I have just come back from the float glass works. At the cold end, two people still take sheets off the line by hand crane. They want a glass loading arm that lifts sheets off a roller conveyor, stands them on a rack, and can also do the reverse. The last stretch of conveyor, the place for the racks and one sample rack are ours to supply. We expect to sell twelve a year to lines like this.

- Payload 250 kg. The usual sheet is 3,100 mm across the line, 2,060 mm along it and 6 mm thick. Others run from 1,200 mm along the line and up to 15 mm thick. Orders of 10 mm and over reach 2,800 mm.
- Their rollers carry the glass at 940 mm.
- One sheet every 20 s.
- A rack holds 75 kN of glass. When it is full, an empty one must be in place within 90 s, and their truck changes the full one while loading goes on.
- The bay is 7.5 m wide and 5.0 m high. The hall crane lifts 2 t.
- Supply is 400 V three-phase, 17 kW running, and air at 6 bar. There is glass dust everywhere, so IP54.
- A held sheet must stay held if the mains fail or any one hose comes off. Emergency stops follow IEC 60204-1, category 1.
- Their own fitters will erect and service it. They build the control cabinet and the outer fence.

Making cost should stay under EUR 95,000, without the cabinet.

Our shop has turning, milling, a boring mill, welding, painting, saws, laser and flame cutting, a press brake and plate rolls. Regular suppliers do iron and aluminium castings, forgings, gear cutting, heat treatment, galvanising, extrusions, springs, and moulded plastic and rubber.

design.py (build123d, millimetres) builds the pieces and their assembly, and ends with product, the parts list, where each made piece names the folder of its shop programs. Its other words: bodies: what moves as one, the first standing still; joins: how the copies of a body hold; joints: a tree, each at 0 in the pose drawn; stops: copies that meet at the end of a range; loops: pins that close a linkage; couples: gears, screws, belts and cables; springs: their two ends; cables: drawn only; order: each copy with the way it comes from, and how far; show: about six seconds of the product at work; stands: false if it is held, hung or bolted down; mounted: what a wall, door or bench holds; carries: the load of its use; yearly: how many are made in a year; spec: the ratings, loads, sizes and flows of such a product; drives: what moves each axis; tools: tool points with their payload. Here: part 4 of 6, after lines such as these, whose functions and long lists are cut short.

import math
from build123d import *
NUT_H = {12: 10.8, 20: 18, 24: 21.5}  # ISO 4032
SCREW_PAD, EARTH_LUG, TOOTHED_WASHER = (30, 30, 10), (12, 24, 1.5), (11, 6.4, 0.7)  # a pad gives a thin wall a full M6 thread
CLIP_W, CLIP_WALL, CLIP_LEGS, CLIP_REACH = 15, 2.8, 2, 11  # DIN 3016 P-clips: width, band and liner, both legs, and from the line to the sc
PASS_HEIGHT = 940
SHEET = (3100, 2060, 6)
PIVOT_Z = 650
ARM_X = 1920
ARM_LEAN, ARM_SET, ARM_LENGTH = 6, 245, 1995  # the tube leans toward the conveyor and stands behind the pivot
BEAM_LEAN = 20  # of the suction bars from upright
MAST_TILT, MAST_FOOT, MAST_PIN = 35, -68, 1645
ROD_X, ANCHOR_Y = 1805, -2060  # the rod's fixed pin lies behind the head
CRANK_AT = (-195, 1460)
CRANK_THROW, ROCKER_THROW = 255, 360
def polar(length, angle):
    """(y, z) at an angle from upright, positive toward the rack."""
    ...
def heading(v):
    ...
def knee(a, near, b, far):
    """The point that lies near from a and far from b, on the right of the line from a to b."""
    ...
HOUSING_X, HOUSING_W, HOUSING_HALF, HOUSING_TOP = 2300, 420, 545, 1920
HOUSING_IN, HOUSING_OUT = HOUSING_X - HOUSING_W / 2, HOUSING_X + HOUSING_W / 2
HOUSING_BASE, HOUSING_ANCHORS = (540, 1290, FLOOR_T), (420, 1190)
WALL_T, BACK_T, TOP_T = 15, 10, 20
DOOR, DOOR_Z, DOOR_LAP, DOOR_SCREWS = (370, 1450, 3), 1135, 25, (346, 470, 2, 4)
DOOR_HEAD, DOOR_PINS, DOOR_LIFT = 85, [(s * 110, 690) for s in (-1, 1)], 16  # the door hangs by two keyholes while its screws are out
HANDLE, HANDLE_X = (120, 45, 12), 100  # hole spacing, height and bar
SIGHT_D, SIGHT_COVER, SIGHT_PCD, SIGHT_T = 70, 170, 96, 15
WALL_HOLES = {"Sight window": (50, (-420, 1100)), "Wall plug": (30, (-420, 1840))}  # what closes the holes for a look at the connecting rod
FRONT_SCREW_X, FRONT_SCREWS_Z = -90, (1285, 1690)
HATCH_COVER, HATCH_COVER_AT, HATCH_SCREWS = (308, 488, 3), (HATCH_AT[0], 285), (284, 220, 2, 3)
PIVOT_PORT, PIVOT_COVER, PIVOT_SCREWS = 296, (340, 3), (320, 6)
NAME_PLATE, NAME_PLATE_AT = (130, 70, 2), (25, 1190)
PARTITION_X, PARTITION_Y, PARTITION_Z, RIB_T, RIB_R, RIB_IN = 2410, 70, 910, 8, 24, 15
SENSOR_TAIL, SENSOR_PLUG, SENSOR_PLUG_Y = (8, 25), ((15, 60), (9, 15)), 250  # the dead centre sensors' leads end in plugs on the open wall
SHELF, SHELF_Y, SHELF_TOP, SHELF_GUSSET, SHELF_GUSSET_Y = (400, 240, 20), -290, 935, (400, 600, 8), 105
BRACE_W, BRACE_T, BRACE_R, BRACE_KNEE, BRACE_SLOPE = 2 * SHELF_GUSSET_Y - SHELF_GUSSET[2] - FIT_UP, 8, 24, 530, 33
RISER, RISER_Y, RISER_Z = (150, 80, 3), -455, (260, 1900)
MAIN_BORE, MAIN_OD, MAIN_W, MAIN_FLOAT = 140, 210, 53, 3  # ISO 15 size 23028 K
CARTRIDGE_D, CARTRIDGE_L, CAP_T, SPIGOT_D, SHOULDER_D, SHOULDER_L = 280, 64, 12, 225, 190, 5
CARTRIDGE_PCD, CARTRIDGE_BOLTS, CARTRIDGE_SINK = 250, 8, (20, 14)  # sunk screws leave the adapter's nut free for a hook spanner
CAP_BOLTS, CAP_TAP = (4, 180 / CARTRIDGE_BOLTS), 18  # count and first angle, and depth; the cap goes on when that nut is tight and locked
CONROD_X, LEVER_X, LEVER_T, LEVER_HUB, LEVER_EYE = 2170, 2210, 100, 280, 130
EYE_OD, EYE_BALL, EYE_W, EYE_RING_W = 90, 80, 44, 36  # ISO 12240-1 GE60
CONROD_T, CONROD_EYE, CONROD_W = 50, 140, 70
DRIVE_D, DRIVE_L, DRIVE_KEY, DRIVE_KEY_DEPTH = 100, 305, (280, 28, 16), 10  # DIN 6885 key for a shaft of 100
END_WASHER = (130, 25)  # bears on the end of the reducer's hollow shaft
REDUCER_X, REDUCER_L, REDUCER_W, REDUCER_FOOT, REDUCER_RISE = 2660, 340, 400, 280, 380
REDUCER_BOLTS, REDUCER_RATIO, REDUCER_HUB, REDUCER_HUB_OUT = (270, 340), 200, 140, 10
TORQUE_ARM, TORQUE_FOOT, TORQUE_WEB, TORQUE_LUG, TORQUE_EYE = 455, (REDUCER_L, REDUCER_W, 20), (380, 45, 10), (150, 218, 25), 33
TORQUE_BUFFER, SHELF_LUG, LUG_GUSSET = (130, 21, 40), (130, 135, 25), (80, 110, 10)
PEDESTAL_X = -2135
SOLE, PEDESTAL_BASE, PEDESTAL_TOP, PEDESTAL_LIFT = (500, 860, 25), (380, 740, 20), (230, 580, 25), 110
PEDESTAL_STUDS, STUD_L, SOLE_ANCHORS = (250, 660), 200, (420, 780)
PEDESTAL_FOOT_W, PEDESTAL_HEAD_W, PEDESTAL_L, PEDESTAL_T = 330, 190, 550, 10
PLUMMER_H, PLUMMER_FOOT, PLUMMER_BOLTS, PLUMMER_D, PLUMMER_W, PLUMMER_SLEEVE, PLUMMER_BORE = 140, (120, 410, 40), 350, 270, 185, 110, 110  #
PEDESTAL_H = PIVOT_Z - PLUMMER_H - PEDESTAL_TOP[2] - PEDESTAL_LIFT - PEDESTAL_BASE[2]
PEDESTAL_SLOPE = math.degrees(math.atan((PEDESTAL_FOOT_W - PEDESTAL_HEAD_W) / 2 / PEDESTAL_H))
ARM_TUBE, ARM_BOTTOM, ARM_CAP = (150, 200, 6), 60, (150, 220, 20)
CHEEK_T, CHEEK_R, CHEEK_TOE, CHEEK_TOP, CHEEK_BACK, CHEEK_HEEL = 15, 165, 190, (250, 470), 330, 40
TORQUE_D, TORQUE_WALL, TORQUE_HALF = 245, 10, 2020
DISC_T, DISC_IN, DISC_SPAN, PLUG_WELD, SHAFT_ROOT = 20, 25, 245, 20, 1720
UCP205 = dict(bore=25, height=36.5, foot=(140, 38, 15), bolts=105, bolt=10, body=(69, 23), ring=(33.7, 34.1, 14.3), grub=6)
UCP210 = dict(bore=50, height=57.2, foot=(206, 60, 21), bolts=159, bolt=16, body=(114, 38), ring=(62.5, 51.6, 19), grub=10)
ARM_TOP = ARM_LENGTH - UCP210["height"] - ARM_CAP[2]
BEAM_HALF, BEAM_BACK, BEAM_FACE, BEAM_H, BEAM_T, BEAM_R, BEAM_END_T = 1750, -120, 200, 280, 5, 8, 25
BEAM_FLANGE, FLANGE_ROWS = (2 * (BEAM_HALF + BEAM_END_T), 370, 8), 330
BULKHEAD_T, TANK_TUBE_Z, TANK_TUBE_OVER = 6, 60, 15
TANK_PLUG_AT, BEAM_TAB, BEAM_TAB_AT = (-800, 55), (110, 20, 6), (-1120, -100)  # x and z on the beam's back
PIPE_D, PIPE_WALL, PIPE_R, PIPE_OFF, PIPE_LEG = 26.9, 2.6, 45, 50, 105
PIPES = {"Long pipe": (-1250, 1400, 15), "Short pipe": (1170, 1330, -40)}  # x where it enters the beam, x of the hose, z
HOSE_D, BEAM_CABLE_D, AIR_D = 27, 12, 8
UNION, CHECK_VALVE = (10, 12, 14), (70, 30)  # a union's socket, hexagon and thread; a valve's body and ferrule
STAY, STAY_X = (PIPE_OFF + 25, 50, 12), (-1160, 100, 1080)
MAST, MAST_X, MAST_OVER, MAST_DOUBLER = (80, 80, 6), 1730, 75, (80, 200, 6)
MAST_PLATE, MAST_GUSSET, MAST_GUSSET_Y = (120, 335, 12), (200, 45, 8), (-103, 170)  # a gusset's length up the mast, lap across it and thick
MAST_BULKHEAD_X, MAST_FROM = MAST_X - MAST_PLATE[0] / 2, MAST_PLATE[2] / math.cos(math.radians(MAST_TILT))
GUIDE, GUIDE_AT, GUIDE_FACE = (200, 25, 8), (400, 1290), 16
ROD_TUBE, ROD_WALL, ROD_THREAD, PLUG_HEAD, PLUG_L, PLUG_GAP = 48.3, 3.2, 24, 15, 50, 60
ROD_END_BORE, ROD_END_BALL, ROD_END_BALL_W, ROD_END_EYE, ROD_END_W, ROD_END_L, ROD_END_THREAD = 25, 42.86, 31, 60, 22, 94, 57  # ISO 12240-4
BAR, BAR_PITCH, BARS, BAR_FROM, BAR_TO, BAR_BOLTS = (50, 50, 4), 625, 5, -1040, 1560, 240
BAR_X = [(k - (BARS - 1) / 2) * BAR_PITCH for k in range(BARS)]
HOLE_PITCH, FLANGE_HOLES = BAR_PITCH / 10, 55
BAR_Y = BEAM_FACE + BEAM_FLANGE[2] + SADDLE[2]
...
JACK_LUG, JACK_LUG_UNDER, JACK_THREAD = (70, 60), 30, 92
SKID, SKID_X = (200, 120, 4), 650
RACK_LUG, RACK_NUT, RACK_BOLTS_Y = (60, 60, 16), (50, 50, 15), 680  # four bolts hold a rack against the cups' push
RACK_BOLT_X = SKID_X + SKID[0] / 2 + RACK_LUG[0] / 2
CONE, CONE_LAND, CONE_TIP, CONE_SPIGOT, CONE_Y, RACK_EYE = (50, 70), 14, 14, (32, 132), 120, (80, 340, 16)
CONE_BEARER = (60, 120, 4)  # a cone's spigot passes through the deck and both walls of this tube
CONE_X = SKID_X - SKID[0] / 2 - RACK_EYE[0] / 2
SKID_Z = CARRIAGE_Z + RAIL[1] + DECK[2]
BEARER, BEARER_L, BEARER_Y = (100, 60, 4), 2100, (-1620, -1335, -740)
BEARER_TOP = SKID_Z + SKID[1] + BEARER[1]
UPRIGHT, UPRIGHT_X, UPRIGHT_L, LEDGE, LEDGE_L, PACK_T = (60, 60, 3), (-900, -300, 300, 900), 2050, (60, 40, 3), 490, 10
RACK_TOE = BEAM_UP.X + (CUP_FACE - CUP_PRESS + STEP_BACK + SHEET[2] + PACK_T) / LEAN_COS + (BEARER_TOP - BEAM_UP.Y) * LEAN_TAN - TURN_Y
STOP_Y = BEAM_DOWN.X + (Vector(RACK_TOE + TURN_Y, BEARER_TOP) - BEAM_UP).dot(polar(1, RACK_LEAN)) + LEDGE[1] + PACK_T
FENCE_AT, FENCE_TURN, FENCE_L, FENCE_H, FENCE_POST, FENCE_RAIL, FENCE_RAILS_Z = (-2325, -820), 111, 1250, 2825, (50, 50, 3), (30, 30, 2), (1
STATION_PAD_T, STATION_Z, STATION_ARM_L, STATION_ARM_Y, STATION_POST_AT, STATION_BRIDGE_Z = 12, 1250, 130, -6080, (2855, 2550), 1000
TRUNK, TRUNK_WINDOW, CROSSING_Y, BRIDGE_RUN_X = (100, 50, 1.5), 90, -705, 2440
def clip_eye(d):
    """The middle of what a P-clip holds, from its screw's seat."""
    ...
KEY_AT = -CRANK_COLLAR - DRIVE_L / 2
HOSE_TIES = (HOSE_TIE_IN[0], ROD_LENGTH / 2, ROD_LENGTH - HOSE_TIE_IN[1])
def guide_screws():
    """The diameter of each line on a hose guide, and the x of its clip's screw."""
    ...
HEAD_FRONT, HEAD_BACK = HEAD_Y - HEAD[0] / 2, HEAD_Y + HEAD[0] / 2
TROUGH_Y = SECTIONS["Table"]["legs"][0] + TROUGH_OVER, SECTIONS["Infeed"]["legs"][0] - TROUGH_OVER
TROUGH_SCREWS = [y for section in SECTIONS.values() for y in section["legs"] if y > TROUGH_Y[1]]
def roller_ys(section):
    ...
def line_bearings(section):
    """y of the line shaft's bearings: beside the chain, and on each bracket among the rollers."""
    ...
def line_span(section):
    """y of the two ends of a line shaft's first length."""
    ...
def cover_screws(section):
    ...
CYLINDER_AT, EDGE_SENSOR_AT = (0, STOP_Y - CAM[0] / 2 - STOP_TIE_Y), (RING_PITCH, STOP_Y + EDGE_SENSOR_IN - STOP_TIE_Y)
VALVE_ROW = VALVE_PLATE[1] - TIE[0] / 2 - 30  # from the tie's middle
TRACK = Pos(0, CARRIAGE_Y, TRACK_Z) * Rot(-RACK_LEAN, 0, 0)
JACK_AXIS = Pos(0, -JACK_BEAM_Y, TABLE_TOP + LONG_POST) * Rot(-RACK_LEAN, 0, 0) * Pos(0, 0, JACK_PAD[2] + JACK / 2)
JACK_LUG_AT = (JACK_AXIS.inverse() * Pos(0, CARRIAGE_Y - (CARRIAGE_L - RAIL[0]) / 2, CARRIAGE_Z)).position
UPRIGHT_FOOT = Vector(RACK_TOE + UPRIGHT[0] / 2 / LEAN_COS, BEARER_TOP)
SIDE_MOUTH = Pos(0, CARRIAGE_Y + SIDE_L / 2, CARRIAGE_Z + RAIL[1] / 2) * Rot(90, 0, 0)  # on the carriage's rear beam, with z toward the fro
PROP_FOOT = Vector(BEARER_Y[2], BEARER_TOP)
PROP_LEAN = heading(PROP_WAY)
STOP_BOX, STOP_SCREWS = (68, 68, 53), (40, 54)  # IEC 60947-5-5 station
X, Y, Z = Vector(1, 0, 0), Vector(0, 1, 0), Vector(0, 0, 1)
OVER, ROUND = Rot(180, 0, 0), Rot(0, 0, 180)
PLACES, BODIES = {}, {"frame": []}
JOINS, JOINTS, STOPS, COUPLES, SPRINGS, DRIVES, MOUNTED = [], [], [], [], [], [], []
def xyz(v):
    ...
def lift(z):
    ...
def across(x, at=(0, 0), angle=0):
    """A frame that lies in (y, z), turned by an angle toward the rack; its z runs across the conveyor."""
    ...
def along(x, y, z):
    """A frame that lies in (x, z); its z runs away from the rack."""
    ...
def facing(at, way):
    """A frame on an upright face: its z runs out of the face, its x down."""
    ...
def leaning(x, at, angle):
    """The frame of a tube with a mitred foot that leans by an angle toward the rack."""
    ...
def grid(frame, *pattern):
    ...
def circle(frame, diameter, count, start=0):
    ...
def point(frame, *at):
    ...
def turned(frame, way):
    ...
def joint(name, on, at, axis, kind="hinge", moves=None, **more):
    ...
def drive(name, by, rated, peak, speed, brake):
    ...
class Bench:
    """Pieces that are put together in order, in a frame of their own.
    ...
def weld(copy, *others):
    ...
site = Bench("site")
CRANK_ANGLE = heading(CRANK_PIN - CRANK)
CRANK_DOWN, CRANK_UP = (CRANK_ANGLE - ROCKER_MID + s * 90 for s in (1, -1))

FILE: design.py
CRANK_CLEAR = round(CRANK_DOWN) - 25  # the cups wait here, above the sheet that the rollers move
SHEET_STOPPED = round(SHEET_Y[0] - SHEET[1] / 2 - STOP_Y, 2)
SHEET_PAST = round(SHEET_STOPPED) - CAM_OVERRUN
REDUCER = across(REDUCER_X, CRANK)
ARMS = Pos(0, 0, PIVOT_Z) * Rot(ARM_LEAN, 0, 0)
BEAM = Pos(0, BEAM_AT.X, BEAM_AT.Y) * Rot(-BEAM_LEAN, 0, 0)
MAST_FRAME = leaning(MAST_X, (MAST_FOOT, BEAM_H / 2), -MAST_TILT)
BOOM = leaning(BOOM_X, (BOOM_Y, BOOM_Z), BOOM_RISE - 90)

ROD = leaning(ROD_X, ANCHOR_AT, heading(MAST_AT - ANCHOR_AT))
TURNTABLE = Pos(0, TURN_Y, 0)
FENCE = Pos(*FENCE_AT, 0) * Rot(0, 0, FENCE_TURN)
STOP_TIE = Pos(0, STOP_TIE_Y, STOP_TIE_Z)
STOP_PADS = [STOP_TIE * Pos(s * STOP_X, 0, TIE[1] / 2) for s in (-1, 1)]
VALVE_SEAT = STOP_TIE * Pos(VALVE_PLATE_X, VALVE_ROW, -TIE[1] / 2)
STATIONS = {"fence": FENCE * facing((FENCE_L, FENCE_POST[1] / 2, STATION_Z), Y), "post": Pos(*STATION_POST_AT, 0) * facing((FENCE_POST[0] / 2, 0, STATION_Z), X),
            "rail": facing((-RAIL_OUT - STATION_ARM_L, STATION_ARM_Y, RAIL_TOP - RAIL[1] / 2), -X), "bridge": facing((POST_X + POST[0] / 2, BRIDGE_Y[1], STATION_BRIDGE_Z), X)}
THROUGH_DOOR = (2 * HOUSING_HALF + 200) * Y
PLUG_SEATS = [facing((HOUSING_OUT, SENSOR_PLUG_Y, at.Y), X) for at in DEAD_CENTRES]
GUIDES = [MAST_FRAME * Location(Plane((-GUIDE_FACE, -MAST[1] / 2, z), x_dir=-Y, z_dir=X)) for z in GUIDE_AT]  # on the faces that carry the clips
# The cable and the air hose each have a clip along the head and one at its back edge
HEAD_PADS = {d: [Pos(STRAP_X, HEAD_FRONT + HEAD_CLIP_AT[0] + k * HEAD_CLIP_PITCH, HEAD_Z + HEAD[1]) * Rot(0, 0, 90),
                 Pos(HEAD_CLIP_X + k * HEAD_CLIP_PITCH, HEAD_FRONT + HEAD_CLIP_AT[1], HEAD_Z + HEAD[1])] for k, d in enumerate((BEAM_CABLE_D, AIR_D))}
REGULATOR = Location(Plane((-RAIL_OUT, SECTIONS["Table"]["legs"][-1], REGULATOR_Z), x_dir=-Y, z_dir=-X))
EARTHS = {"housing": along(BRIDGE_RUN_X, -HOUSING_HALF, 260), "conveyor": across(RAIL_OUT, (SECTIONS["Table"]["legs"][0], 220)) * Rot(0, 0, 90),
          "turntable": TURNTABLE * Pos(390, -60, TURN_SOLE[2]) * Rot(0, 0, 90)}


def earth_bolt(bench, place):
    bench.put("Earth lug", place * lift(SCREW_PAD[2]), 20)
    bench.put("Toothed washer", place * lift(SCREW_PAD[2] + EARTH_LUG[2]), 20)
    bench.bolt(6, 10, place * lift(SCREW_PAD[2] + EARTH_LUG[2] + TOOTHED_WASHER[2]))


def stop_station(seat):
    site.unit({"Stop station": "frame", "Stop button": ("frame", seat * lift(STOP_BOX[2]))}, seat, 50)
    site.put("Cap screw M4x16", grid(seat * lift(6), *STOP_SCREWS[::-1], 2, 2), STOP_BOX[2] + 20)


def linkage_at(crank):
    """How far the arms, the beam on the arms and the rod have turned, when the crank has turned so far."""
    swing = ROCKER_ANGLE - heading(knee(CRANK + polar(CRANK_THROW, CRANK_ANGLE - crank), CONROD_LENGTH, PIVOT, ROCKER_THROW) - PIVOT)
    beam = PIVOT + polar(ARM_REACH, ARM_ANGLE - swing)
    pin = knee(beam, MAST_ARM.length, ANCHOR_AT, ROD_LENGTH)
    return swing, heading(MAST_AT - BEAM_AT) - heading(pin - beam) - swing, heading(MAST_AT - ANCHOR_AT) - heading(pin - ANCHOR_AT)


SWING_RANGE, BEAM_RANGE, ROD_RANGE = ([round(min(turns), 2), round(max(turns), 2)] for turns in zip(*map(linkage_at, range(360))))


def lay_housing():
    base = site.floor("Housing base", Pos(HOUSING_X, 0, 0))
    outer = site.put("Outer wall", across(HOUSING_OUT - WALL_T), 100 * Z, weld=base)
    front = site.put("Housing front", Pos(HOUSING_X, 0, HOUSING_BASE[2]), 100, weld=[base, outer])
    rib = site.put("Partition rib", across(PARTITION_X + WALL_T), 1100 * Z, weld=outer)
    partition = site.put("Partition", across(PARTITION_X), 1100 * Z, weld=[front, rib])
    inner = site.put("Inner wall", across(HOUSING_IN), -100, weld=[base, front])
    back = site.put("Housing back", along(HOUSING_X, HOUSING_HALF, 0), 2000 * Z, weld=[base, inner, outer])
    site.put("Housing top", Pos(HOUSING_X, 0, HOUSING_TOP - TOP_T), weld=[inner, outer, front, back, partition])
    under, lug_x, lug_y = SHELF_TOP - SHELF[2], REDUCER_X + REDUCER_L / 2, CRANK.X - TORQUE_LUG[2] / 2 - TORQUE_BUFFER[2]
    shelf = site.put("Reducer shelf", Pos(HOUSING_OUT + SHELF[0] / 2, SHELF_Y, under), 100 * X, weld=outer)
    gussets = site.put("Shelf gusset", [along(HOUSING_OUT, SHELF_Y + s * SHELF_GUSSET_Y + SHELF_GUSSET[2] / 2, under) for s in (-1, 1)], 500 * X, weld=[outer, shelf])
    site.put("Shelf brace", along(HOUSING_OUT, SHELF_Y + BRACE_W / 2, under), 500 * X, weld=[outer, shelf, *gussets])
    lug = site.put("Shelf lug", along(lug_x, lug_y, CRANK.Y - TORQUE_ARM), 100 * Z, weld=shelf)
    behind = Location(Plane((lug_x - LUG_GUSSET[2] / 2, lug_y - SHELF_LUG[2], SHELF_TOP), x_dir=-Y, z_dir=X))
    site.put("Lug gusset", [behind * lift(s * (SHELF_LUG[0] / 2 - LUG_GUSSET[2])) for s in (-1, 1)], 150 * Z, weld=[shelf, lug])
    riser = Pos(HOUSING_OUT + RISER[0] / 2, RISER_Y, RISER_Z[0])
    duct = site.put("Riser duct", riser, -200 * Y, weld=outer)
    site.put("Screw pad", EARTHS["housing"], 30, weld=front)
    earth_bolt(site, EARTHS["housing"])
    site.inserts("Riser bush", duct, riser, RISER_Z[1] - RISER_Z[0])
    site.put("Name plate", along(HOUSING_X + NAME_PLATE_AT[0], -HOUSING_HALF, NAME_PLATE_AT[1]), 20, glue=front)
    site.bolt(6, 10, [along(HOUSING_X + FRONT_SCREW_X, -HOUSING_HALF, z) for z in FRONT_SCREWS_Z])
    for name, (_, at) in WALL_HOLES.items():
        site.put(name, across(HOUSING_IN, at) * OVER, 30, snap=inner)


def lay_bearing(name, wall, body, move, screws=80, floats=False):
    """A cartridge with its bearing, screwed to a wall; gives the inner ring."""
    bench = Bench(name, wall)
    cartridge = bench.put("Bearing cartridge", Location())
    if body == "arms":
        bench.put("Shaft seal", lift(-WALL_T), -30, press=cartridge)
    _, ring = bench.unit({"Main bearing outer": "frame", "Main bearing inner": body}, lift(SHOULDER_L + MAIN_FLOAT * floats))
    site.take(bench, move)
    site.put("Cap screw M12x65", circle(wall * lift(CARTRIDGE_L - CARTRIDGE_SINK[1]), CARTRIDGE_PCD, CARTRIDGE_BOLTS), screws)
    return ring


def lay_bearing_cap(wall):
    """Locates a bearing, once its adapter sleeve is tight on the shaft."""
    site.put("Bearing cap", wall, HOUSING_W)
    site.bolt(10, 25, circle(wall * lift(CARTRIDGE_L + CAP_T), CARTRIDGE_PCD, *CAP_BOLTS))


def lay_lever(bench, name, body, centre, pin, side):
    """A lever with its pin and its locking assembly, whose screws face to that side; gives the locking assembly."""
    lever = bench.put(name, across(LEVER_X, centre, heading(pin - centre)), 150, body)
    lock = bench.put("Locking assembly", across(LEVER_X + LEVER_T / 2, centre) * Rot(90 - 90 * side, 0, 0) * lift(-LEVER_T / 2), 130, body, clamp=lever)
    bench.put("Link pin", across(LEVER_X + LEVER_T, pin) * OVER, -200, body)
    return lock


def pin_nut(pin):
    return across(CONROD_X - EYE_W / 2, pin) * OVER


def lay_crank_drive():
    rings = [lay_bearing("inner crank bearing", across(PARTITION_X, CRANK) * OVER, "crank", [-20 * X, THROUGH_DOOR], [-120 * X, THROUGH_DOOR], floats=True),
             lay_bearing("outer crank bearing", across(HOUSING_OUT, CRANK), "crank", 100 * X)]
    linkage = Bench("crank linkage", body="conrod")
    conrod = linkage.put("Connecting rod", across(CONROD_X - CONROD_T / 2, CRANK_PIN, heading(ROCKER_PIN - CRANK_PIN)))
    for body, pin in (("arms", ROCKER_PIN), ("crank", CRANK_PIN)):
        ring, _ = linkage.unit({"Eye bearing outer": "conrod", "Eye bearing inner": body}, across(CONROD_X, pin), 60)
        JOINS.append([ring, conrod, "press"])
        linkage.put("Circlip", across(CONROD_X + EYE_RING_W / 2, pin), 20, snap=conrod)
    linkage.put("Pin spacer", across(CONROD_X + EYE_W / 2, CRANK_PIN), 30, "crank")
    lock = lay_lever(linkage, "Crank", "crank", CRANK, CRANK_PIN, -1)
    linkage.put("Lock nut GUK11", pin_nut(CRANK_PIN), 30, "crank")
    site.take(linkage, [40 * Z, 530 * Y, 20 * X, 1200 * Z])

    frame = across(LEVER_X + LEVER_T, CRANK, CRANK_ANGLE) * Rot(0, 180, 0)
    site.put("Crank shaft", frame, -450, "crank", clamp=[lock, *rings])
    lay_bearing_cap(across(HOUSING_OUT, CRANK))
    site.put("Drive key", frame * Location(Plane((0, DRIVE_D / 2 - DRIVE_KEY_DEPTH, KEY_AT), x_dir=Z, z_dir=Y)), 30, "crank")
    site.put("Dead centre sensor", [across(PARTITION_X + WALL_T, at) for at in DEAD_CENTRES], 200)
    site.put("Wall grommet", [across(HOUSING_OUT - WALL_T, at) for at in DEAD_CENTRES], 30)
    for k, seat in enumerate(PLUG_SEATS):
        plug = Bench(f"sensor plug {k + 1}", seat)
        clip = plug.put(f"P-clip {SENSOR_PLUG[0][0]}", Location())
        plug.put("Sensor plug", clip_eye(SENSOR_PLUG[0][0]) * Rot(90, 0, 0), 60, clamp=clip)
        site.take(plug, 30 * X)
        site.bolt(6, 10, seat * lift(CLIP_LEGS))
    gearmotor = site.unit({"Swing reducer": "frame", "Swing output": ("crank", across(REDUCER_X, CRANK, CRANK_ANGLE)), "Swing motor": "frame", "Swing brake": "frame"}, REDUCER, 400)
    end = REDUCER * lift(REDUCER_L + REDUCER_HUB_OUT)
    site.put("End washer", end, 30, "crank")
    site.put("Bolt M20x110", end * lift(END_WASHER[1]), 120, "crank")

    arm, under = Bench("torque arm", Pos(REDUCER_X + REDUCER_L / 2, CRANK.X, CRANK.Y) * ROUND), -REDUCER_FOOT - TORQUE_FOOT[2]
    foot = arm.put("Torque arm foot", lift(under))
    eye = along(0, 0, -TORQUE_ARM) * lift(TORQUE_LUG[2] / 2)  # on the lug's face that looks away from the shelf
    lug = arm.put("Torque arm lug", eye * lift(-TORQUE_LUG[2]), -100 * Z, weld=foot)
    arm.put("Torque arm web", [across(x, (0, under)) for x in (-TORQUE_LUG[0] / 2 - TORQUE_WEB[2], TORQUE_LUG[0] / 2)], -250 * Z, weld=[foot, lug])
    arm.put("Torque buffer", eye, 200)
    arm.put("End washer", eye * lift(TORQUE_BUFFER[2]), 200)
    arm.put("Bolt M20x200", eye * lift(TORQUE_BUFFER[2] + END_WASHER[1]), 350)
    arm.put("Torque buffer", eye * lift(-TORQUE_LUG[2] - TORQUE_BUFFER[2]), -200)
    site.take(arm, 450 * Y)
    site.bolt(20, 50, grid(arm.frame * lift(under) * OVER, *REDUCER_BOLTS, 2, 2))
    for k in range(2):
        site.put("Nut M20", arm.frame * eye * OVER * lift(TORQUE_LUG[2] + TORQUE_BUFFER[2] + SHELF_LUG[2] + k * NUT_H[20]), 100)
    site.put("Sight cover", across(HOUSING_IN, CRANK) * OVER, 20)
    site.bolt(6, 25, circle(across(HOUSING_IN - SIGHT_T, CRANK) * OVER, SIGHT_PCD, 4))
    joint("crank", "frame", (CONROD_X, *CRANK_AT), X)
    joint("conrod", "crank", (CONROD_X, CRANK_PIN.X, CRANK_PIN.Y), X)
    drive("crank", gearmotor[:2], 13600, 21000, 43, True)  # 11 kW at 1450 rpm is 72.4 N m; 94% of it passes the reducer


def lay_boom():
    boom = Bench("boom")
    foot = boom.put("Boom foot", Pos(BOOM_X, BOOM_FOOT_Y, HOUSING_TOP))
    knee_block = boom.put("Boom knee", leaning(BOOM_X, (KNEE_Y, BOOM_Z), 0), weld=foot)
    tube = boom.put("Boom", BOOM, 100 * Z, weld=[foot, knee_block])
    mouth = BOOM * Pos(-(BOOM_TUBE[0] + DUCT[0]) / 2, 0, DUCT_FROM)
    duct = boom.put("Boom duct", mouth, -100 * Y, weld=tube)
    plate = boom.put("Head plate", Pos(BOOM_X, HEAD_FRONT, HEAD_Z - HEAD_PLATE_T), weld=tube)
    middle = (HEAD_Y, HEAD_Z + HEAD[1] / 2)
    head = boom.put("Head", across(HEAD_X[0], middle), 100 * Z, weld=plate)
    boom.put("Head cap", [across(x, middle) for x in (HEAD_X[0] - HEAD_CAP_T, HEAD_X[1])], 200 * Z, weld=head)
    lugs = boom.put("Anchor lug", [across(MAST_X + s * MAST[0] / 2 - LUG_T / 2, ANCHOR_AT) for s in (-1, 1)], 100 * Z, weld=[head, plate])
    boom.put("Rod pin", across(MAST_X, ANCHOR_AT), 130, weld=lugs)
    boom.put("Head strap", along(STRAP_X, HEAD_FRONT, middle[1]), 20, weld=head)
    boom.put("Screw pad", [pad for pads in HEAD_PADS.values() for pad in pads], 30, weld=head)
    for d, pads in HEAD_PADS.items():
        for pad in pads:
            boom.clip(d, pad * lift(SCREW_PAD[2]))
    boom.inserts("Duct bush", duct, mouth, DUCT_L)
    site.take(boom, 100 * Z)
    site.bolt(16, 40, grid(Pos(BOOM_X, BOOM_FOOT_Y, BOOM_Z), *BOOM_BOLTS))


def lay_arms():
    arms = Bench("arms", ARMS, "arms")
    tube = arms.put("Torque tube", across(-TORQUE_HALF))
    for s in (-1, 1):
        x, inner = s * ARM_X, s * (ARM_X - (ARM_TUBE[0] + CHEEK_T) / 2)
        cheek = arms.put("Arm cheek", across(inner - CHEEK_T / 2), 250 * s, weld=tube)
        arm = arms.put("Arm tube", Pos(x, ARM_SET, ARM_BOTTOM), 250 * s * X, weld=cheek)
        lid = arms.put("Arm lid", across(x - ARM_TUBE[0] / 2), 250 * s, weld=[cheek, arm])
        arms.put("Arm cheek", across(2 * x - inner - CHEEK_T / 2), 100 * s, weld=[tube, arm, lid])
        arms.put("Arm cap", Pos(x, ARM_SET, ARM_TOP), weld=arm)
        end = Bench(f"shaft end {s + 2}", ARMS, "arms")
        if s > 0:
            shaft = end.put("Main shaft", across(LEVER_X))
        else:
            shaft = end.put("Near shaft", across(-SHAFT_ROOT) * OVER)
        discs = [end.put("Shaft disc", across(s * (TORQUE_HALF - DISC_IN - back) - DISC_T / 2), -400 * s, weld=shaft) for back in (0, DISC_SPAN)]
        arms.take(end, 350 * s * X)
        weld(tube, *discs)
    site.take(arms, -250 * X)
    joint("swing", "frame", (0, 0, PIVOT_Z), X, moves="arms", range=SWING_RANGE)


def lay_pedestal():
    stand = Bench("pedestal", Pos(PEDESTAL_X, 0, 0))
    floor = PEDESTAL_LIFT + PEDESTAL_BASE[2]
    stand.floor("Sole plate", Location())
    stand.put("Levelling stud", grid(lift(STUD_L), *PEDESTAL_STUDS, 2, 2))
    for z in (SOLE[2], PEDESTAL_LIFT - NUT_H[24]):
        stand.put("Nut M24", grid(lift(z), *PEDESTAL_STUDS, 2, 2), STUD_L)
    block = Bench("pedestal block", stand.frame)
    base = block.put("Pedestal base", lift(PEDESTAL_LIFT))
    ends = block.put("Pedestal end", [turn * along(0, -PEDESTAL_L / 2, floor) for turn in (Location(), ROUND)], 100 * Z, weld=base)
    flank = Pos(-(PEDESTAL_FOOT_W + PEDESTAL_HEAD_W) / 4, 0, floor + PEDESTAL_H / 2) * Rot(0, 90 + PEDESTAL_SLOPE, 0) * Pos(-1, 0, 0)
    for turn in (Location(), ROUND):
        block.put("Pedestal side", turn * flank, 400 * Z, weld=ends)
    block.put("Pedestal top", lift(floor + PEDESTAL_H), weld=ends)
    stand.take(block, 100 * Z)
    stand.put("Nut M24", grid(lift(floor), *PEDESTAL_STUDS, 2, 2))
    site.take(stand, -400 * X)
    seat = Pos(PEDESTAL_X, 0, PIVOT_Z - PLUMMER_H)
    _, ring = site.unit({"Plummer block": "frame", "Plummer ring": "arms"}, seat, -200 * X)
    JOINS.append([ring, "Near shaft-1", "clamp"])  # by the block's adapter sleeve
    site.bolt(24, 65, grid(seat * lift(PLUMMER_FOOT[2]), 1, PLUMMER_BOLTS, 1, 2))


def lay_rocker():
    """With the crank at its dead centre and the cups pressed on a sheet on the rollers, the rocker is clamped to the main shaft."""
    wall = across(HOUSING_IN + WALL_T, PIVOT)
    ring = lay_bearing("main bearing", wall, "arms", (HOUSING_W + 30) * X)
    lay_bearing_cap(wall)
    rocker = Bench("rocker", body="arms")
    lock = lay_lever(rocker, "Rocker", "arms", PIVOT, ROCKER_PIN, 1)
    rocker.put("Pin spacer", across(CONROD_X + EYE_W / 2, ROCKER_PIN), -100)
    site.take(rocker, [(LEVER_T + 5) * X, 385 * Y, -85 * X, 1130 * Z, 450 * Z - 100 * Y])
    JOINS.extend(["Main shaft-1", other, "clamp"] for other in (ring, lock))
    site.put("Lock nut GUK11", pin_nut(ROCKER_PIN), [-21 * X, 700 * Y, 60 * X, THROUGH_DOOR], "arms")


def lay_housing_covers():
    hatch, port = Pos(HOUSING_X, 0, HOUSING_TOP) * Pos(*HATCH_COVER_AT), across(HOUSING_OUT, PIVOT)
    site.put("Hatch cover", hatch, 30)
    site.bolt(6, 12, grid(hatch * lift(HATCH_COVER[2]), *HATCH_SCREWS))
    site.put("Pivot cover", port, 30)
    site.bolt(6, 12, circle(port * lift(PIVOT_COVER[1]), *PIVOT_SCREWS))
    door = Bench("door", Location(Plane((HOUSING_X, HOUSING_HALF, DOOR_Z), x_dir=-X, z_dir=Y)))
    site.put("Door pin", [door.frame * Pos(*at) for at in DOOR_PINS], 20)
    door.put("Door", Location())
    door.put("Door handle", grid(lift(DOOR[2]), 2 * HANDLE_X, 1, 2, 1), 20)
    door.bolt(6, 12, grid(OVER, 2 * HANDLE_X, HANDLE[0], 2, 2))
    site.take(door, [DOOR_LIFT * Z, 30 * Y])
    site.bolt(6, 12, grid(door.frame * lift(DOOR[2]), *DOOR_SCREWS))


def holder(x, z):
    """The frame of a cup holder, on the beam."""
    return Pos(x, BAR_Y, z) * Rot(-90, 0, 0)


def lay_suction_bar(beam, x):
    seat = Pos(x, BEAM_FACE, 0) * Rot(-90, 0, 0)
    beam.put("Bar saddle", seat * lift(BEAM_FLANGE[2]), 30)
    beam.bolt(10, 20, grid(seat * OVER, 2 * HOLE_PITCH, FLANGE_ROWS, 2, 2))
    bar = Bench(f"suction bar at {x:.0f}", BEAM, "beam")
    axis = Pos(x, BAR_Y + BAR[1] / 2, 0)
    bar.inserts("Bar plug", bar.put("Suction bar", axis), axis * lift(BAR_FROM), BAR_TO - BAR_FROM)
    for z in CUP_Z:
        at, name = holder(x, z), f"cup {len(SPRINGS) + 1}"
        guide = bar.put("Cup guide", at, -80)
        bar.put("Stem bush", at * lift(CAN_NECK[1] - STEM_BUSH[1]), 30, press=guide)
        bar.put("Lock nut GUK6", at * lift(BAR[1]), 30)
        plunger = Bench(f"stem of {name}", BEAM, name)
        stem = plunger.put("Cup stem", at)
        plunger.put("Stem seal", at * lift(O_RING_AT), 80)
        bar.take(plunger, -240 * Y)
        spring = bar.put("Cup spring", at * lift(CUP_CAP_SPIGOT - CAN[1]), -110)
        lid = Bench(f"cap of {name}", BEAM, "beam")
        cap = lid.put("Cup cap", at)
        lid.put("Cap seal", at * lift(CAP_SEAT[1] / 2 - CAN[1]), 20)
        bar.take(lid, -30 * Y)
        bar.put("Push-in elbow" if any(z == cups[-1] for cups in BRANCHES) else "Push-in tee", at * lift(-CAN[1] - CUP_CAP[1]) * OVER * Rot(0, 0, 180 * (z > 0)), 20)
        bar.unit({"Cup nipple": name, "Suction cup": name}, at * lift(STEM_OUT) * OVER, -20)
        joint(name, "beam", point(BEAM * at, 0, 0, 0), turned(BEAM, Y), "slide", range=[-CUP_STROKE, 0])
        STOPS.extend([{"joint": name, "at": 0, "between": [stem, guide]}, {"joint": name, "at": -CUP_STROKE, "between": [stem, cap]}])
        SPRINGS.append({"copy": spring, "from": ["beam", xyz(point(BEAM * at, 0, 0, CUP_CAP_SPIGOT - CAN[1]))], "to": [name, xyz(point(BEAM * at, 0, 0, -CAN_FLOOR - STEM_COLLAR[1]))]})
    beam.take(bar, 200 * Y)
    beam.put("Bar sleeve", grid(holder(x, 0) * lift(BAR[2]), 1, BAR_BOLTS, 1, 2), 60)
    beam.bolt(10, 60, grid(holder(x, 0) * lift(BAR[1]), 1, BAR_BOLTS, 1, 2))
    beam.put("Vacuum valve", seat * Pos(VALVE_OFF, 0, BEAM_FLANGE[2]), 30)


def lay_beam():
    beam = Bench("beam", BEAM, "beam")
    shell = beam.put("Beam shell", across(-BEAM_HALF))
    floor = beam.put("Beam floor", Pos(0, (BEAM_BACK + BEAM_T + BEAM_FACE) / 2, -BEAM_H / 2), -50, weld=shell)
    cells, bulkheads, tubes = Bench("bulkheads", BEAM, "beam"), [], []
    for k, x in enumerate(BAR_X[1:]):
        last = x == BAR_X[-1]
        bulkheads.append(cells.put("Middle bulkhead" if k and not last else "Bulkhead", across(x - BULKHEAD_T / 2), 30, weld=tubes[-1:]))
        if not last:
            tubes.append(cells.put("Tank tube", across(x - TANK_TUBE_OVER, (0, (-1) ** k * TANK_TUBE_Z)), 40, weld=bulkheads[-1]))
    beam.take(cells, 350 * Y)
    for plate in (shell, floor):
        weld(plate, *bulkheads)
    diaphragm = beam.put("Mast bulkhead", across(MAST_BULKHEAD_X - BULKHEAD_T / 2), 350 * Y, weld=[shell, floor])
    ends = []
    for side, x, turn in (("near", -BEAM_HALF - BEAM_END_T, ROUND), ("far", BEAM_HALF, Location())):
        trunnion = Bench(f"{side} end of the beam", BEAM, "beam")
        ends.append(trunnion.put("Beam end", across(x)))
        trunnion.put("Beam stub", turn * across(BEAM_HALF), 50, weld=ends[-1])
        beam.take(trunnion, 350 * Y)
        weld(ends[-1], shell, floor)
    face = Pos(0, BEAM_FACE, 0) * Rot(-90, 0, 0)
    flange = beam.put("Beam flange", face, weld=[shell, floor, *bulkheads, diaphragm, *ends])
    for name, (x, end, z) in PIPES.items():
        line = Bench(name, BEAM, "beam")
        pipe = line.put(name, Pos(x, BEAM_BACK - PIPE_OFF, z))
        if name == "Long pipe":
            for stay in STAY_X:
                line.put("Pipe stay", across(stay, (BEAM_BACK - PIPE_OFF, z)), BEAM_HALF - stay, weld=[pipe, shell])
        line.put("Hose union", across(end, (BEAM_BACK - PIPE_OFF, z)), 30, weld=pipe)
        beam.take(line, -100 * Y)
        weld(pipe, shell)
    beam.put("Beam tab", along(BEAM_TAB_AT[0], BEAM_BACK, BEAM_TAB_AT[1]), 20, weld=shell)
    foot = beam.put("Mast plate", Pos(MAST_X, BEAM_FACE - MAST_PLATE[1] / 2, BEAM_H / 2), weld=[shell, ends[1], flange])
    mast = beam.put("Mast", MAST_FRAME, weld=foot)
    beam.put("Mast cap", MAST_FRAME * lift(MAST_PIN + MAST_OVER), weld=mast)
    for s in (-1, 1):
        beam.put("Mast gusset", across(MAST_X + s * (MAST[1] + MAST_GUSSET[2]) / 2 - MAST_GUSSET[2] / 2, (0, BEAM_H / 2 + MAST_PLATE[2])), 30 * s, weld=[mast, foot])
    beam.put("Hose guide", [guide * lift(-GUIDE[2]) for guide in GUIDES], 50 * X, weld=mast)
    doublers = [beam.put("Mast doubler", across(MAST_X + s * (MAST[1] + MAST_DOUBLER[2]) / 2 - MAST_DOUBLER[2] / 2, MAST_ARM, -MAST_TILT), 20 * s, weld=mast) for s in (-1, 1)]
    beam.put("Rod pin", across(MAST_X, MAST_ARM), 130, weld=doublers)
    beam.put("Tank plug", along(TANK_PLUG_AT[0], BEAM_BACK, TANK_PLUG_AT[1]), 20)
    beam.put("Check valve", [across(end + UNION[1], (BEAM_BACK - PIPE_OFF, z)) for _, end, z in PIPES.values()], 30)
    for guide in GUIDES:
        for d, x in guide_screws():
            beam.clip(d, guide * Pos(x, 0, 0))
    junction = Pos(JUNCTION_X, BEAM_FACE, FLANGE_ROWS / 2)
    beam.put("Junction box", junction * Rot(90, 0, 0), 60 * Z)
    beam.bolt(10, 20, grid(junction * Rot(-90, 0, 0) * lift(BEAM_FLANGE[2]), 2 * HOLE_PITCH, 1, 2, 1))
    beam.put("Vacuum switch", [face * Pos(x, 0, BEAM_FLANGE[2]) for x in SWITCH_X], 30)
    beam.put("Pack sensor", Pos(PACK_SENSOR_X, BEAM_FACE, FLANGE_ROWS / 2) * Rot(90, 0, 0), 70)
    for x in BAR_X:
        lay_suction_bar(beam, x)
    bolts = []
    for s in (-1, 1):
        seat = BEAM.inverse() * ARMS * Pos(s * ARM_X, ARM_SET, ARM_TOP + ARM_CAP[2]) * Rot(0, 0, 90 * s)
        bolts += [BEAM * spot for spot in beam.pillow_block(UCP210, seat, "beam", 100 * s * X, on="arms")]
    site.take(beam, turned(ARMS, 200 * Z))
    site.put("Bolt M16x40", bolts, 45, "arms")
    joint("beam", "arms", BEAM.position, X, range=BEAM_RANGE)

    rod = Bench("rod", ROD, "rod")
    tube = rod.put("Rod tube", lift(PLUG_GAP + PLUG_HEAD))
    for end, body in ((OVER, "frame"), (lift(ROD_LENGTH), "beam")):
        rod.put("Rod plug", end * lift(-PLUG_GAP - PLUG_L), 60, weld=tube)
        eye = Bench(f"rod end on the {body}", ROD, "rod")
        eye.unit({"Rod end": "rod", "Rod end ball": body}, end)
        eye.put("Thin nut M24x2", end * lift(-PLUG_GAP), -50)
        rod.take(eye, turned(end, 50 * Z))
    site.take(rod, 60 * X)
    for at, body in ((ANCHOR_AT, "frame"), (MAST_AT, "beam")):
        site.put("Nut M20", across(ROD_X + ROD_END_BALL_W / 2, at), 30, body)
    for z in HOSE_TIES:
        site.put("Hose tie", ROD * lift(z), "tied", "rod", tie=tube)
    joint("rod", "frame", ROD.position, X, range=ROD_RANGE)


def free_end(name, x, z, thickness):
    """The frame of a plate that closes a section where the other one doesn't."""
    return along(x, SECTIONS[name]["start"] + thickness if name == "Table" else SECTIONS[name]["end"], z)


def guard_seat(section):
    """On the rail, where the chain guard's lug begins."""
    return Location(Plane((-RAIL_OUT, section["chain"] - GUARD_FRONT - GUARD_T, GUARD_LUG_Z), x_dir=-Y, z_dir=-X))


def guard_screws(frame):
    return grid(frame * Pos(GUARD_LUG[0] * 0.6, 0, 0), 1, GUARD_SCREWS, 1, 2)

def lay_conveyor_side(name, section, s):
    """A welded side frame on its feet; s is -1 on the drive side."""
    side = Bench(f"{name} side {s + 2}")
    rail = side.put(f"{name} rail", along(s * RAIL_X, section["start"], RAIL_TOP - RAIL[1] / 2))
    strip = side.put(f"{name} strip", along(s * BLOCK_X, section["start"], STRIP_TOP - STRIP[1] / 2), 100 * Z, weld=rail)
    flip = Pos(0, section["start"] + section["end"], 0) * ROUND if s > 0 else Location()
    under = BRACKET_Z
    brackets = seats = [side.put("Bracket", flip * Pos(-BLOCK_X - STRIP[0] / 2, y, under) * ROUND, weld=strip) for y in section["brackets"]]
    if s < 0:
        brackets = [*brackets, side.put("Drive bracket", Pos(-BLOCK_X - STRIP[0] / 2, section["chain"] + DRIVE_BRACKET_AT, under) * ROUND, weld=strip)]
        under -= COVER_T
        side.put(f"{name} comb", across(-COVER_IN - COMB_T, (section["end"], BRACKET_Z + BRACKET[2])), 100 * Z, weld=brackets)
        seats = [side.put(f"{name} tray", Pos(-BLOCK_X - STRIP[0] / 2, section["start"], under) * ROUND, -200 * X, weld=brackets)] * len(brackets)
    for y, seat in list(zip(section["brackets"], seats))[s < 0:]:  # the gearmotor takes the place of the first gusset
        side.put("Bracket gusset", flip * Pos(-RAIL_OUT, y, under) * ROUND * along(0, BRACKET_GUSSET[2] / 2, 0), -200 * Z, weld=[rail, seat])
    side.put("Rail cap", free_end(name, s * RAIL_X, RAIL_TOP - RAIL[1] / 2, RAIL_CAP_T), 200 * s * X, weld=rail)
    legs = []
    for y in section["legs"]:
        at = Pos(s * RAIL_X, y, FOOT[2]) * Rot(0, 0, 90 + 90 * s)
        legs.append(side.put("Leg", at, -100, weld=rail))
        side.put("Leg sleeve", grid(at * across(-RAIL[0] / 2, (0, TIE_Z - FOOT[2])), *TIE_BOLTS, 2, 2), weld=legs[-1])
        foot = Bench(f"foot at {s * RAIL_X}, {y}")
        plate = foot.floor("Foot plate", at * lift(-FOOT[2]))
        foot.put("Foot tongue", at * across(RAIL[0] / 2 - RAIL[2] - FOOT_TONGUE[2]), 100 * Z, weld=plate)
        side.take(foot, -200 * Z)
        side.bolt(12, 16, [at * across(RAIL[0] / 2, (0, z - FOOT[2])) for z in FOOT_BOLTS_Z])
    if s < 0:
        side.put("Screw pad", guard_screws(guard_seat(section)), 200, weld=rail)
        side.put("Guard back", along(LINE_X, section["chain"] + GEAR_CASE_Y - GUARD_T, MOTOR_Z), -200 * X, weld=[rail, seats[0]])
        under = MOTOR_SEAT - MOTOR_PLATE[2]
        plate = side.put("Motor plate", Pos(LINE_X, section["chain"] + GEAR_CASE_Y + GEAR_CASE[1] / 2, under), -100 * X, weld=legs[0])
        side.put("Motor gusset", Pos(-RAIL_OUT, section["legs"][0], under) * ROUND * along(0, MOTOR_GUSSET[2] / 2, 0), -200 * X, weld=[legs[0], plate])
    if name == "Table":
        side.put("Leg sleeve", grid(across(s * RAIL_X - RAIL[0] / 2, (STOP_TIE_Y, STOP_TIE_Z)), *TIE_BOLTS, 2, 2), -100 * s, weld=rail)
        if s < 0:
            side.put("Regulator pad", REGULATOR, 50, weld=legs[-1])
        else:
            side.put("Screw pad", EARTHS["conveyor"], 30, weld=legs[0])
    elif s < 0:
        arm = side.put("Station arm", STATIONS["rail"] * lift(-STATION_ARM_L), weld=rail)
        side.put("Station pad", STATIONS["rail"], weld=arm)
    site.take(side, 200 * s * X)
    return flip


def mitre_gear(bench, apex, move):
    gear = bench.put("Mitre gear", apex, move)
    bench.put("Set screw M8x10", apex * Pos(MITRE_HUB / 2, 0, MITRE_SCREW_AT) * Rot(0, 90, 0), 15)
    return gear


def sprocket_on(bench, name, place, move):
    sprocket = bench.put(name, place, move)
    bench.put("Set screw M6x10", place * Pos(0, MITRE_HUB / 2, SPROCKET_SCREW_AT) * Rot(-90, 0, 0), 15)
    return sprocket


def lay_roller(y):
    name = f"roller {len(PLACES.get('Roller tube', [])) + 1}"
    roller = Bench(name, Pos(0, y, ROLLER_Z), name)
    tube = roller.put("Roller tube", across(-ROLLER_HALF))
    for journal, s in (("Drive journal", -1), ("Idle journal", 1)):
        end = Rot(0, 90 * s, 0) * lift(ROLLER_HALF)
        stub = Bench(f"{journal.lower()} of {name}", roller.frame * end, name)
        shaft = stub.put(journal, Location())
        discs = [stub.put("Roller disc", lift(-ROLLER_DISC_IN - ROLLER_DISC_T - back), -JOURNAL_IN, weld=shaft) for back in (0, ROLLER_DISC_SPAN)]
        roller.take(stub, (JOURNAL_IN + 10) * s * X)
        weld(tube, *discs)
    roller.put("Roller ring", [across((k - (RINGS - 1) / 2) * RING_PITCH) for k in range(RINGS)], 2 * BLOCK_X + 40, press=tube)
    bolts = []
    for s in (-1, 1):
        bolts += roller.pillow_block(UCP205, Pos(s * BLOCK_X, 0, -UCP205["height"]) * Rot(0, 0, 90 * s), name, 130 * s * X)
    gear = mitre_gear(roller, Pos(LINE_X, 0, 0) * Rot(0, 90, 0) * ROUND, -50)
    site.take(roller, 200 * Z)
    site.bolt(10, 30, [roller.frame * spot for spot in bolts])
    joint(name, "frame", roller.frame.position, X)
    return name, gear


def shaft_frame(y):
    """On the line shaft: z runs toward the rack, x down to the motor."""
    return Location(Plane((LINE_X, y, ROLLER_Z), x_dir=-Z, z_dir=Y))


def lay_tie(y, z):
    tie = Bench(f"tie at {y}")
    tube = tie.put("Tie", across(-TIE_HALF, (y, z)))
    tie.put("Tie plate", [across(x, (y, z)) for x in (-TIE_HALF - TIE_PLATE[2], TIE_HALF)], 200 * Z, weld=tube)
    if y in TROUGH_SCREWS:
        tie.put("Screw pad", Pos(TROUGH_X, y, z + TIE[1] / 2), weld=tube)
    if y == STOP_TIE_Y:
        tie.put("Stop pad", STOP_PADS, weld=tube)
        tie.put("Valve plate", VALVE_SEAT * Pos(0, -VALVE_ROW, -VALVE_PLATE[2]), -100, weld=tube)
    site.take(tie, 100 * X)
    site.bolt(12, 100, grid(across(-RAIL_OUT, (y, z)) * OVER, *TIE_BOLTS, 2, 2))


def lay_sheet_stops():
    for k, pad in enumerate(STOP_PADS):
        name, seat = f"stop {k + 1}", pad * Pos(*CYLINDER_AT, STOP_PAD[2])
        cylinder = site.unit({"Stop cylinder": "frame", "Stop slide": name}, seat)
        site.bolt(10, 20, grid(seat * lift(CYLINDER_FOOT[2]), CYLINDER_BOLTS, 1, 2, 1))
        site.put("Stop cam", seat * Pos(CAM_OFF, 0, CYLINDER_H), 30, name)
        site.put("Cap screw M8x30", seat * lift(CYLINDER_H + CAM[1] - CAM_SINK), 70, name)
        site.put("Glass sensor", pad * Pos(*EDGE_SENSOR_AT) * OVER, 70)
        joint(name, "frame", seat.position, Z, "slide", range=[0, CAM_LIFT], after={"table sheet": SHEET_PAST})
        STOPS.extend({"joint": name, "at": at, "between": cylinder[::-1]} for at in (0, CAM_LIFT))
        drive(name, cylinder, 440, 440, 150, False)  # a bore of 32 at 6 bar, less the return spring
    for name, x, d, length, spacing in (("Junction box", TIE_JUNCTION_X, 10, 20, 2 * HOLE_PITCH), ("Stop valve", STOP_VALVE_X, 6, 16, STOP_VALVE_BOLTS)):
        site.put(name, VALVE_SEAT * Pos(x, 0, 0))
        site.bolt(d, length, grid(VALVE_SEAT * Pos(x, 0, -VALVE_PLATE[2]) * OVER, spacing, 1, 2, 1))


def lay_section(name, section):
    ties = [(y, TIE_Z) for y in section["legs"]] + [(STOP_TIE_Y, STOP_TIE_Z)] * (name == "Table")
    lay_conveyor_side(name, section, -1)
    for at in ties:
        lay_tie(*at)
    flip = lay_conveyor_side(name, section, 1)
    site.bolt(12, 100, [spot for at in ties for spot in grid(across(RAIL_OUT, at), *TIE_BOLTS, 2, 2)])
    if name == "Table":
        earth_bolt(site, EARTHS["conveyor"])
        lay_sheet_stops()
    else:
        mouth = along(TROUGH_X, TROUGH_Y[0], TROUGH_Z + TROUGH[1] / 2)
        site.inserts("Trough bush", site.put("Cable trough", mouth, 100 * Z), mouth, TROUGH_Y[0] - TROUGH_Y[1])
        site.put("Bolt M6x10", [Pos(TROUGH_X, y, TROUGH_Z + TROUGH[2]) for y in TROUGH_SCREWS], TROUGH[1] + 15)
        site.put("Trough grommet", Pos(TROUGH_X, TROUGH_PORT[1], TROUGH_Z + TROUGH[1] - TROUGH[2]), 20)
    return flip


def lay_roller_drive(name, section, flip):
    shaft, motor, chain = f"{name.lower()} line shaft", f"{name.lower()} motor", shaft_frame(section["chain"])
    rollers = {y: lay_roller(y) for y in roller_ys(section)}
    end, phase, bolts = line_span(section)[1], Rot(0, 0, MITRE_PHASE), []
    line = Bench(shaft, body=shaft)
    length = line.put(f"{name} line shaft", shaft_frame(end) * Rot(0, 0, LINE_PHASE))
    for y in sorted([*rollers, *line_bearings(section), *section["couplings"], section["chain"]], reverse=True):
        move = (end - y - 80) * Y
        if y in rollers:
            COUPLES.append({"follows": rollers[y][0], "drive": shaft, "ratio": -1, "between": [rollers[y][1], mitre_gear(line, shaft_frame(y) * phase, move)]})
        elif y in section["couplings"]:
            coupling, end = line.put("Line coupling", shaft_frame(y), move, clamp=length), end - LINE_GAP - LINE_LENGTH
            length = line.put("Line extension", shaft_frame(end), -80, clamp=coupling)
        elif y == section["chain"]:
            hub = chain * Rot(0, 0, LINE_PHASE) * OVER
            line.put("Line key", hub * facing((LINE_D / 2 - LINE_KEY_DEPTH, 0, LINE_KEY_AT), X), 20)
            driven = sprocket_on(line, "Line sprocket", hub, move)
        else:
            bolts += line.pillow_block(UCP205, Pos(LINE_X, y, STRIP_TOP), shaft, move)
    site.put("Line shim", [Pos(LINE_X, y, STRIP_TOP - LINE_SHIM_T) for y in line_bearings(section)], -250 * X)
    site.take(line, [-15 * X, 200 * Z])
    site.bolt(10, 30, bolts)

    gearmotor, output = Bench(motor, body=motor), chain * Pos(CHAIN_CENTRES, 0, 0) * Rot(0, 0, MOTOR_PHASE)
    case = Pos(LINE_X, section["chain"] + GEAR_CASE_Y, MOTOR_Z)
    parts = gearmotor.unit({"Conveyor gearmotor": "frame", "Conveyor output": (motor, output)}, case)
    driver = sprocket_on(gearmotor, "Motor sprocket", output, -50)
    seat = Pos(LINE_X, section["chain"] + GEAR_CASE_Y + GEAR_CASE[1] / 2, MOTOR_SEAT)
    for k in range(SHIMS):
        site.put("Motor shim", seat * lift(k * SHIM_T), -250 * X)
    site.take(gearmotor, -250 * X)
    site.bolt(10, 25, grid(seat * lift(-MOTOR_PLATE[2]) * OVER, *GEAR_BOLTS, 2, 2))
    COUPLES.append({"follows": shaft, "drive": motor, "between": [driven, driver], "belt": site.put("Chain", chain, "wound")})
    joint(shaft, "frame", chain.position, Y)
    joint(motor, "frame", output.position, Y)
    drive(motor, parts, 190, 300, 426, False)  # 1.5 kW at 1420 rpm is 10 N m, through 20:1

    guard, front = Bench(f"{name} guard"), along(LINE_X, section["chain"] - GUARD_FRONT, MOTOR_Z)
    face = guard.put("Guard face", front)
    guard.put("Guard band", front * lift(-GUARD_W), -60, weld=face)
    lug = guard_seat(section) * lift(SCREW_PAD[2])
    guard.put("Guard lug", lug, -20 * Y, weld=face)
    guard.put("Guard plug", front * lift(GUARD_T), 20, snap=face)
    site.take(guard, [-5 * Y, -12 * X, -240 * Z, -200 * X])
    site.bolt(6, 10, guard_screws(lug * lift(GUARD_LUG[2])))
    for s, turn in ((-1, Location()), (1, flip)):
        cover = Bench(f"{name} cover {s + 2}")
        sheet = cover.put(f"{name} cover", turn * along(-COVER_IN, section["start"], COVER_TOP))
        cover.put("Cover end", free_end(name, s * COVER_IN, COVER_TOP, COVER_T) * (lift(COVER_T) * Rot(0, 180, 0) if s > 0 else Location()), 200 * Z, weld=sheet)
        site.take(cover, 200 * s * X)
        site.bolt(6, 16, [turn * Pos(-COVER_SCREW[0], y, COVER_LOW - COVER_T / 2) * OVER for y in cover_screws(section)])


def sensor_place(x, y):
    return Pos(x, y + SENSOR_OUT, POST_H + 20) * ROUND


def lay_conveyor():
    flips = {name: lay_section(name, section) for name, section in SECTIONS.items()}
    for name, section in SECTIONS.items():
        lay_roller_drive(name, section, flips[name])
    site.put("Air regulator", REGULATOR * lift(REGULATOR_PAD[2]), 200)
    site.bolt(6, 10, grid(REGULATOR * lift(REGULATOR_PAD[2] + 4), REGULATOR_SCREWS, 1, 2, 1))
    for name, y in zip(SECTIONS, SHEET_Y):
        site.put("Glass sheet", Pos(0, y, PASS_HEIGHT), 50, f"{name.lower()} sheet")
        joint(f"{name.lower()} sheet", "frame", (0, y, PASS_HEIGHT), -Y, "slide", range=[SHEET_PAST, SHEET_FEED], loose=True)
    for y in BRIDGE_Y:
        posts = []
        for s in (-1, 1):
            foot = site.floor("Post foot", Pos(s * POST_X, y, 0))
            posts.append(site.put("Bridge post", Pos(s * POST_X, y, POST_FOOT[2]), weld=foot))
        if y == BRIDGE_Y[1]:
            site.put("Station pad", STATIONS["bridge"], weld=posts[1])
        bridge = site.put("Bridge", across(-POST_X - POST[0] / 2, (y, POST_H + BRIDGE[1] / 2)), 100 * Z, weld=posts)
        site.put("Sensor tab", [sensor_place(x, y) for x in SENSOR_X], weld=bridge)
        site.put("Glass sensor", [sensor_place(x, y) * lift(SENSOR_TAB[2]) for x in SENSOR_X], 70)


def rack_bolts(s, z):
    return grid(Pos(s * RACK_BOLT_X, CARRIAGE_Y, z), 1, RACK_BOLTS_Y, 1, 2)


def lay_rack(frame, body, decks):
    rack = Bench("rack", frame, body)
    skids = rack.put("Skid", [along(s * SKID_X, BEARER_Y[2] + BEARER[0] / 2, SKID_Z + SKID[1] / 2) for s in (-1, 1)])
    for s, skid in zip((-1, 1), skids):
        rack.put("Rack lug", rack_bolts(s, SKID_Z), weld=skid)
        rack.put("Rack eye", Pos(s * CONE_X, CARRIAGE_Y, SKID_Z), weld=skid)
    mouths = [across(-BEARER_L / 2, (y, BEARER_TOP - BEARER[1] / 2)) for y in BEARER_Y]
    bearers = rack.put("Bearer", mouths, 100 * Z, weld=skids)
    frames = [leaning(x, UPRIGHT_FOOT, RACK_LEAN) for x in UPRIGHT_X]
    uprights = rack.put("Upright", frames, weld=bearers[1])
    top = across(-BEARER_L / 2, UPRIGHT_FOOT + polar(UPRIGHT_L + UPRIGHT[1] / 2, RACK_LEAN), RACK_LEAN)
    rail = rack.put("Rack top", top, 100 * Z, weld=uprights)
    toe, ledges, pads = Pos(0, RACK_TOE, BEARER_TOP) * Rot(-RACK_LEAN, 0, 0), [], []  # z runs up the uprights' front
    for x, upright in zip(UPRIGHT_X, uprights):
        rack.put("Rack prop", leaning(x, PROP_FOOT, PROP_LEAN), 200 * Y, weld=[bearers[2], upright])
        wedge = rack.put("Ledge wedge", Pos(x, BEARER_Y[0], BEARER_TOP) * Rot(0, 0, -90), weld=bearers[0])
        ledges.append(rack.put("Ledge", toe * along(x, 0, LEDGE[1] / 2), 100, weld=[wedge, upright]))
    rack.inserts("Rack top plug", rail, top, BEARER_L)
    for bearer, mouth in zip(bearers, mouths):
        rack.inserts("Bearer plug", bearer, mouth, BEARER_L)
    for x, at, upright, ledge in zip(UPRIGHT_X, frames, uprights, ledges):
        rack.inserts("Ledge plug", ledge, toe * along(x, -LEDGE_L, LEDGE[1] / 2) * OVER)
        pads.append(rack.put("Ledge pad", toe * Pos(x, -LEDGE_L / 2, LEDGE[1]), 20, glue=ledge))
        pads.append(rack.put("Back pad", at * across(-UPRIGHT[0] / 2 - PACK_T, (0, UPRIGHT_L / 2 + 20)), -20, glue=upright))
    site.take(rack, 100 * Z)
    site.put("Bolt M12x35", [frame * spot for s in (-1, 1) for spot in rack_bolts(s, SKID_Z + RACK_LUG[2])], 40, body)
    sheet = site.put("Glass sheet", frame * toe * along(0, -PACK_T, LEDGE[1] + PACK_T + SHEET[1] / 2), 500, body)
    JOINS.extend([skid, deck, "rests"] for skid, deck in zip(skids, decks))
    JOINS.extend([sheet, pad, "rests"] for pad in pads)


JACK_FEET = [JACK_AXIS * Pos(0, y, -JACK / 2 - JACK_PAD[2]) for y in (0, SLIDER_SPAN)]
STOP_POST = Pos(TRACK_STOP_X, -JACK_BEAM_Y, 0)
SCREEN_SEATS = [Pos(s * TRACK_X, 0, TABLE_TOP) * Rot(0, 0, 90) for s in (-1, 1)]


def weld_seats(platform, turn, beams, cross):
    """The beds, posts and pads for one carriage; gives the buffers' post."""
    for x, beam in zip((-TRACK_X, TRACK_X), beams):
        wedge = platform.put("Bed wedge", turn * across(x - WEDGE_T / 2), 50 * Z, weld=beam)
        platform.put("Track bed", turn * TRACK * along(x, STEP_MID + TRACK_L / 2, BED_SEAT - BED[1] / 2), 50 * Z, weld=wedge)
    for name, foot, beam in zip(("Long post", "Short post"), JACK_FEET, cross):
        post = platform.put(name, turn * Pos(0, foot.position.Y, TABLE_TOP) * Rot(0, 0, -90), weld=beam)
        platform.put("Jack pad", turn * foot, 50, weld=post)
    platform.put("Index flag", turn * Pos(*FLAG_AT, TABLE_Z - FLAG[2]), -50, weld=cross[1])
    return platform.put("Track stop", turn * STOP_POST * lift(TABLE_TOP), weld=cross[0])


def lay_carriage(frame, name, post):
    table = Bench(f"drive of {name}", frame, "turntable")
    table.steps = site.steps
    buffers = []
    for s in (1, -1):
        face = STOP_POST * facing((0, s * PAD_POST[1] / 2, BUFFER_Z), s * Y)
        buffers.append(table.unit({"Buffer stud": "turntable", "Track buffer": "turntable"}, face, 30)[1])
        table.put("Nut M12", face * OVER * lift(PAD_POST[2]), [-18 * s * Y, 100 * Z])
    table.inserts("Stop plug", post, STOP_POST * lift(TRACK_STOP_TOP) * OVER)
    for x in (-TRACK_X, TRACK_X):
        top = TRACK * Pos(x, STEP_MID, 0)
        sliders = [table.copy("Slider", place, name) for place in grid(TRACK * Pos(x, 0, 0), 1, SLIDER_SPAN, 1, 2)]
        table.step([table.copy("Track", top), *sliders], 80, top)
        holes = grid(top * lift(TRACK_H - TRACK_SINK), 1, TRACK_PITCH, 1, TRACK_SCREWS)
        for covered in (False, True):  # the sliders are pushed along for the screws under them
            table.bolt(8, 25, [hole for hole in holes if covered == (abs(abs((TRACK.inverse() * hole).position.Y) - SLIDER_SPAN / 2) < SLIDER[1] * 0.6)], "Cap screw")
        table.steps[-1]["aside"] = {slider: xyz(turned(frame * TRACK, 2 * TRACK_PITCH * Y)) for slider in sliders}
    lug = JACK_AXIS * Pos(0, JACK_LUG_AT.Y, 0)
    jack = table.unit({"Step jack": "turntable", "Jack ram": (name, lug * Pos(0, JACK_LUG[0] / 2, 0))}, JACK_AXIS, 200)
    table.bolt(10, 20, [spot for foot in JACK_FEET for spot in grid(foot * lift(JACK_PAD[2] + JACK_FOOT_T), JACK_BOLTS, 1, 2, 1)])

    carriage, middle, front = Bench(name, frame, name), CARRIAGE_Z + RAIL[1] / 2, CARRIAGE_Y - CARRIAGE_L / 2
    ends = carriage.put("Carriage beam", [across(-CARRIAGE_HALF, (CARRIAGE_Y + s * (CARRIAGE_L - RAIL[0]) / 2, middle)) for s in (-1, 1)])
    for beam, y in zip(ends, (front + RAIL[0] / 2, front + CARRIAGE_L - RAIL[0] / 2)):
        carriage.put("Beam cap", [across(x, (y, middle)) for x in (-CARRIAGE_HALF - RAIL_CAP_T, CARRIAGE_HALF)], 200 * Z, weld=beam)
    screws, decks = [], []
    for s in (-1, 1):
        side = carriage.put("Carriage side", SIDE_MOUTH * Pos(s * TRACK_X, 0, 0), 200 * Z, weld=ends)
        bearer = carriage.put("Cone bearer", SIDE_MOUTH * Pos(s * CONE_X, (RAIL[1] - CONE_BEARER[1]) / 2, 0), 200 * Z, weld=ends)
        for piece, y in (("Short post", -SLIDER_SPAN / 2), ("Long post", SLIDER_SPAN / 2)):
            pad = TRACK * Pos(s * TRACK_X, y, PAD_TOP - PAD[2])
            leg = carriage.put(piece, Location(Plane((s * TRACK_X, point(pad, 0, 0, PAD[2]).Y, CARRIAGE_Z), x_dir=Y, z_dir=-Z)), weld=side)
            carriage.put("Slider pad", pad, -50, weld=leg)
            screws += grid(pad * lift(PAD[2]), SLIDER_BOLTS, SLIDER_BOLTS, 2, 2)
        decks.append(carriage.put("Deck plate", Pos(s * TRACK_X, CARRIAGE_Y, SKID_Z - DECK[2] / 2) * Rot(0, 90 - 90 * s, 0) * lift(-DECK[2] / 2), 100 * Z, weld=[side, bearer, *ends]))
        carriage.put("Tapped plate", rack_bolts(s, SKID_Z - DECK[2] - RACK_NUT[2]), -250, weld=decks[-1])
        carriage.put("Rack cone", Pos(s * CONE_X, CARRIAGE_Y + CONE_Y, SKID_Z), 150, weld=bearer)
    carriage.put("Apron", along(0, front, SKID_Z - DECK[2]), weld=ends[0])
    carriage.put("Jack lug", lug * Rot(0, 0, 90), -100 * Z, weld=ends[0])
    table.take(carriage, [turned(TRACK, -(JACK_THREAD + 3) * Y), 400 * Z])
    table.put("Cap screw M8x30", screws, 300, name)
    table.put("Nut M20", lug * along(0, -JACK_LUG[0] / 2, 0), 400, name)
    ends_at = [round(STEP_MID + s * STEP_HALF, 2) for s in (-1, 1)]
    joint(name, "turntable", (frame * TRACK).position, turned(frame * TRACK, Y), "slide", range=ends_at)
    STOPS.extend({"joint": name, "at": at, "between": pair} for at, *pair in zip(ends_at, ends[::-1], buffers))
    drive(name, jack, 6800, 10800, 40, True)  # 272 W of the motor's 750 reach the ram; a full pack, rack and carriage lean on it with 5.6 kN
    return decks
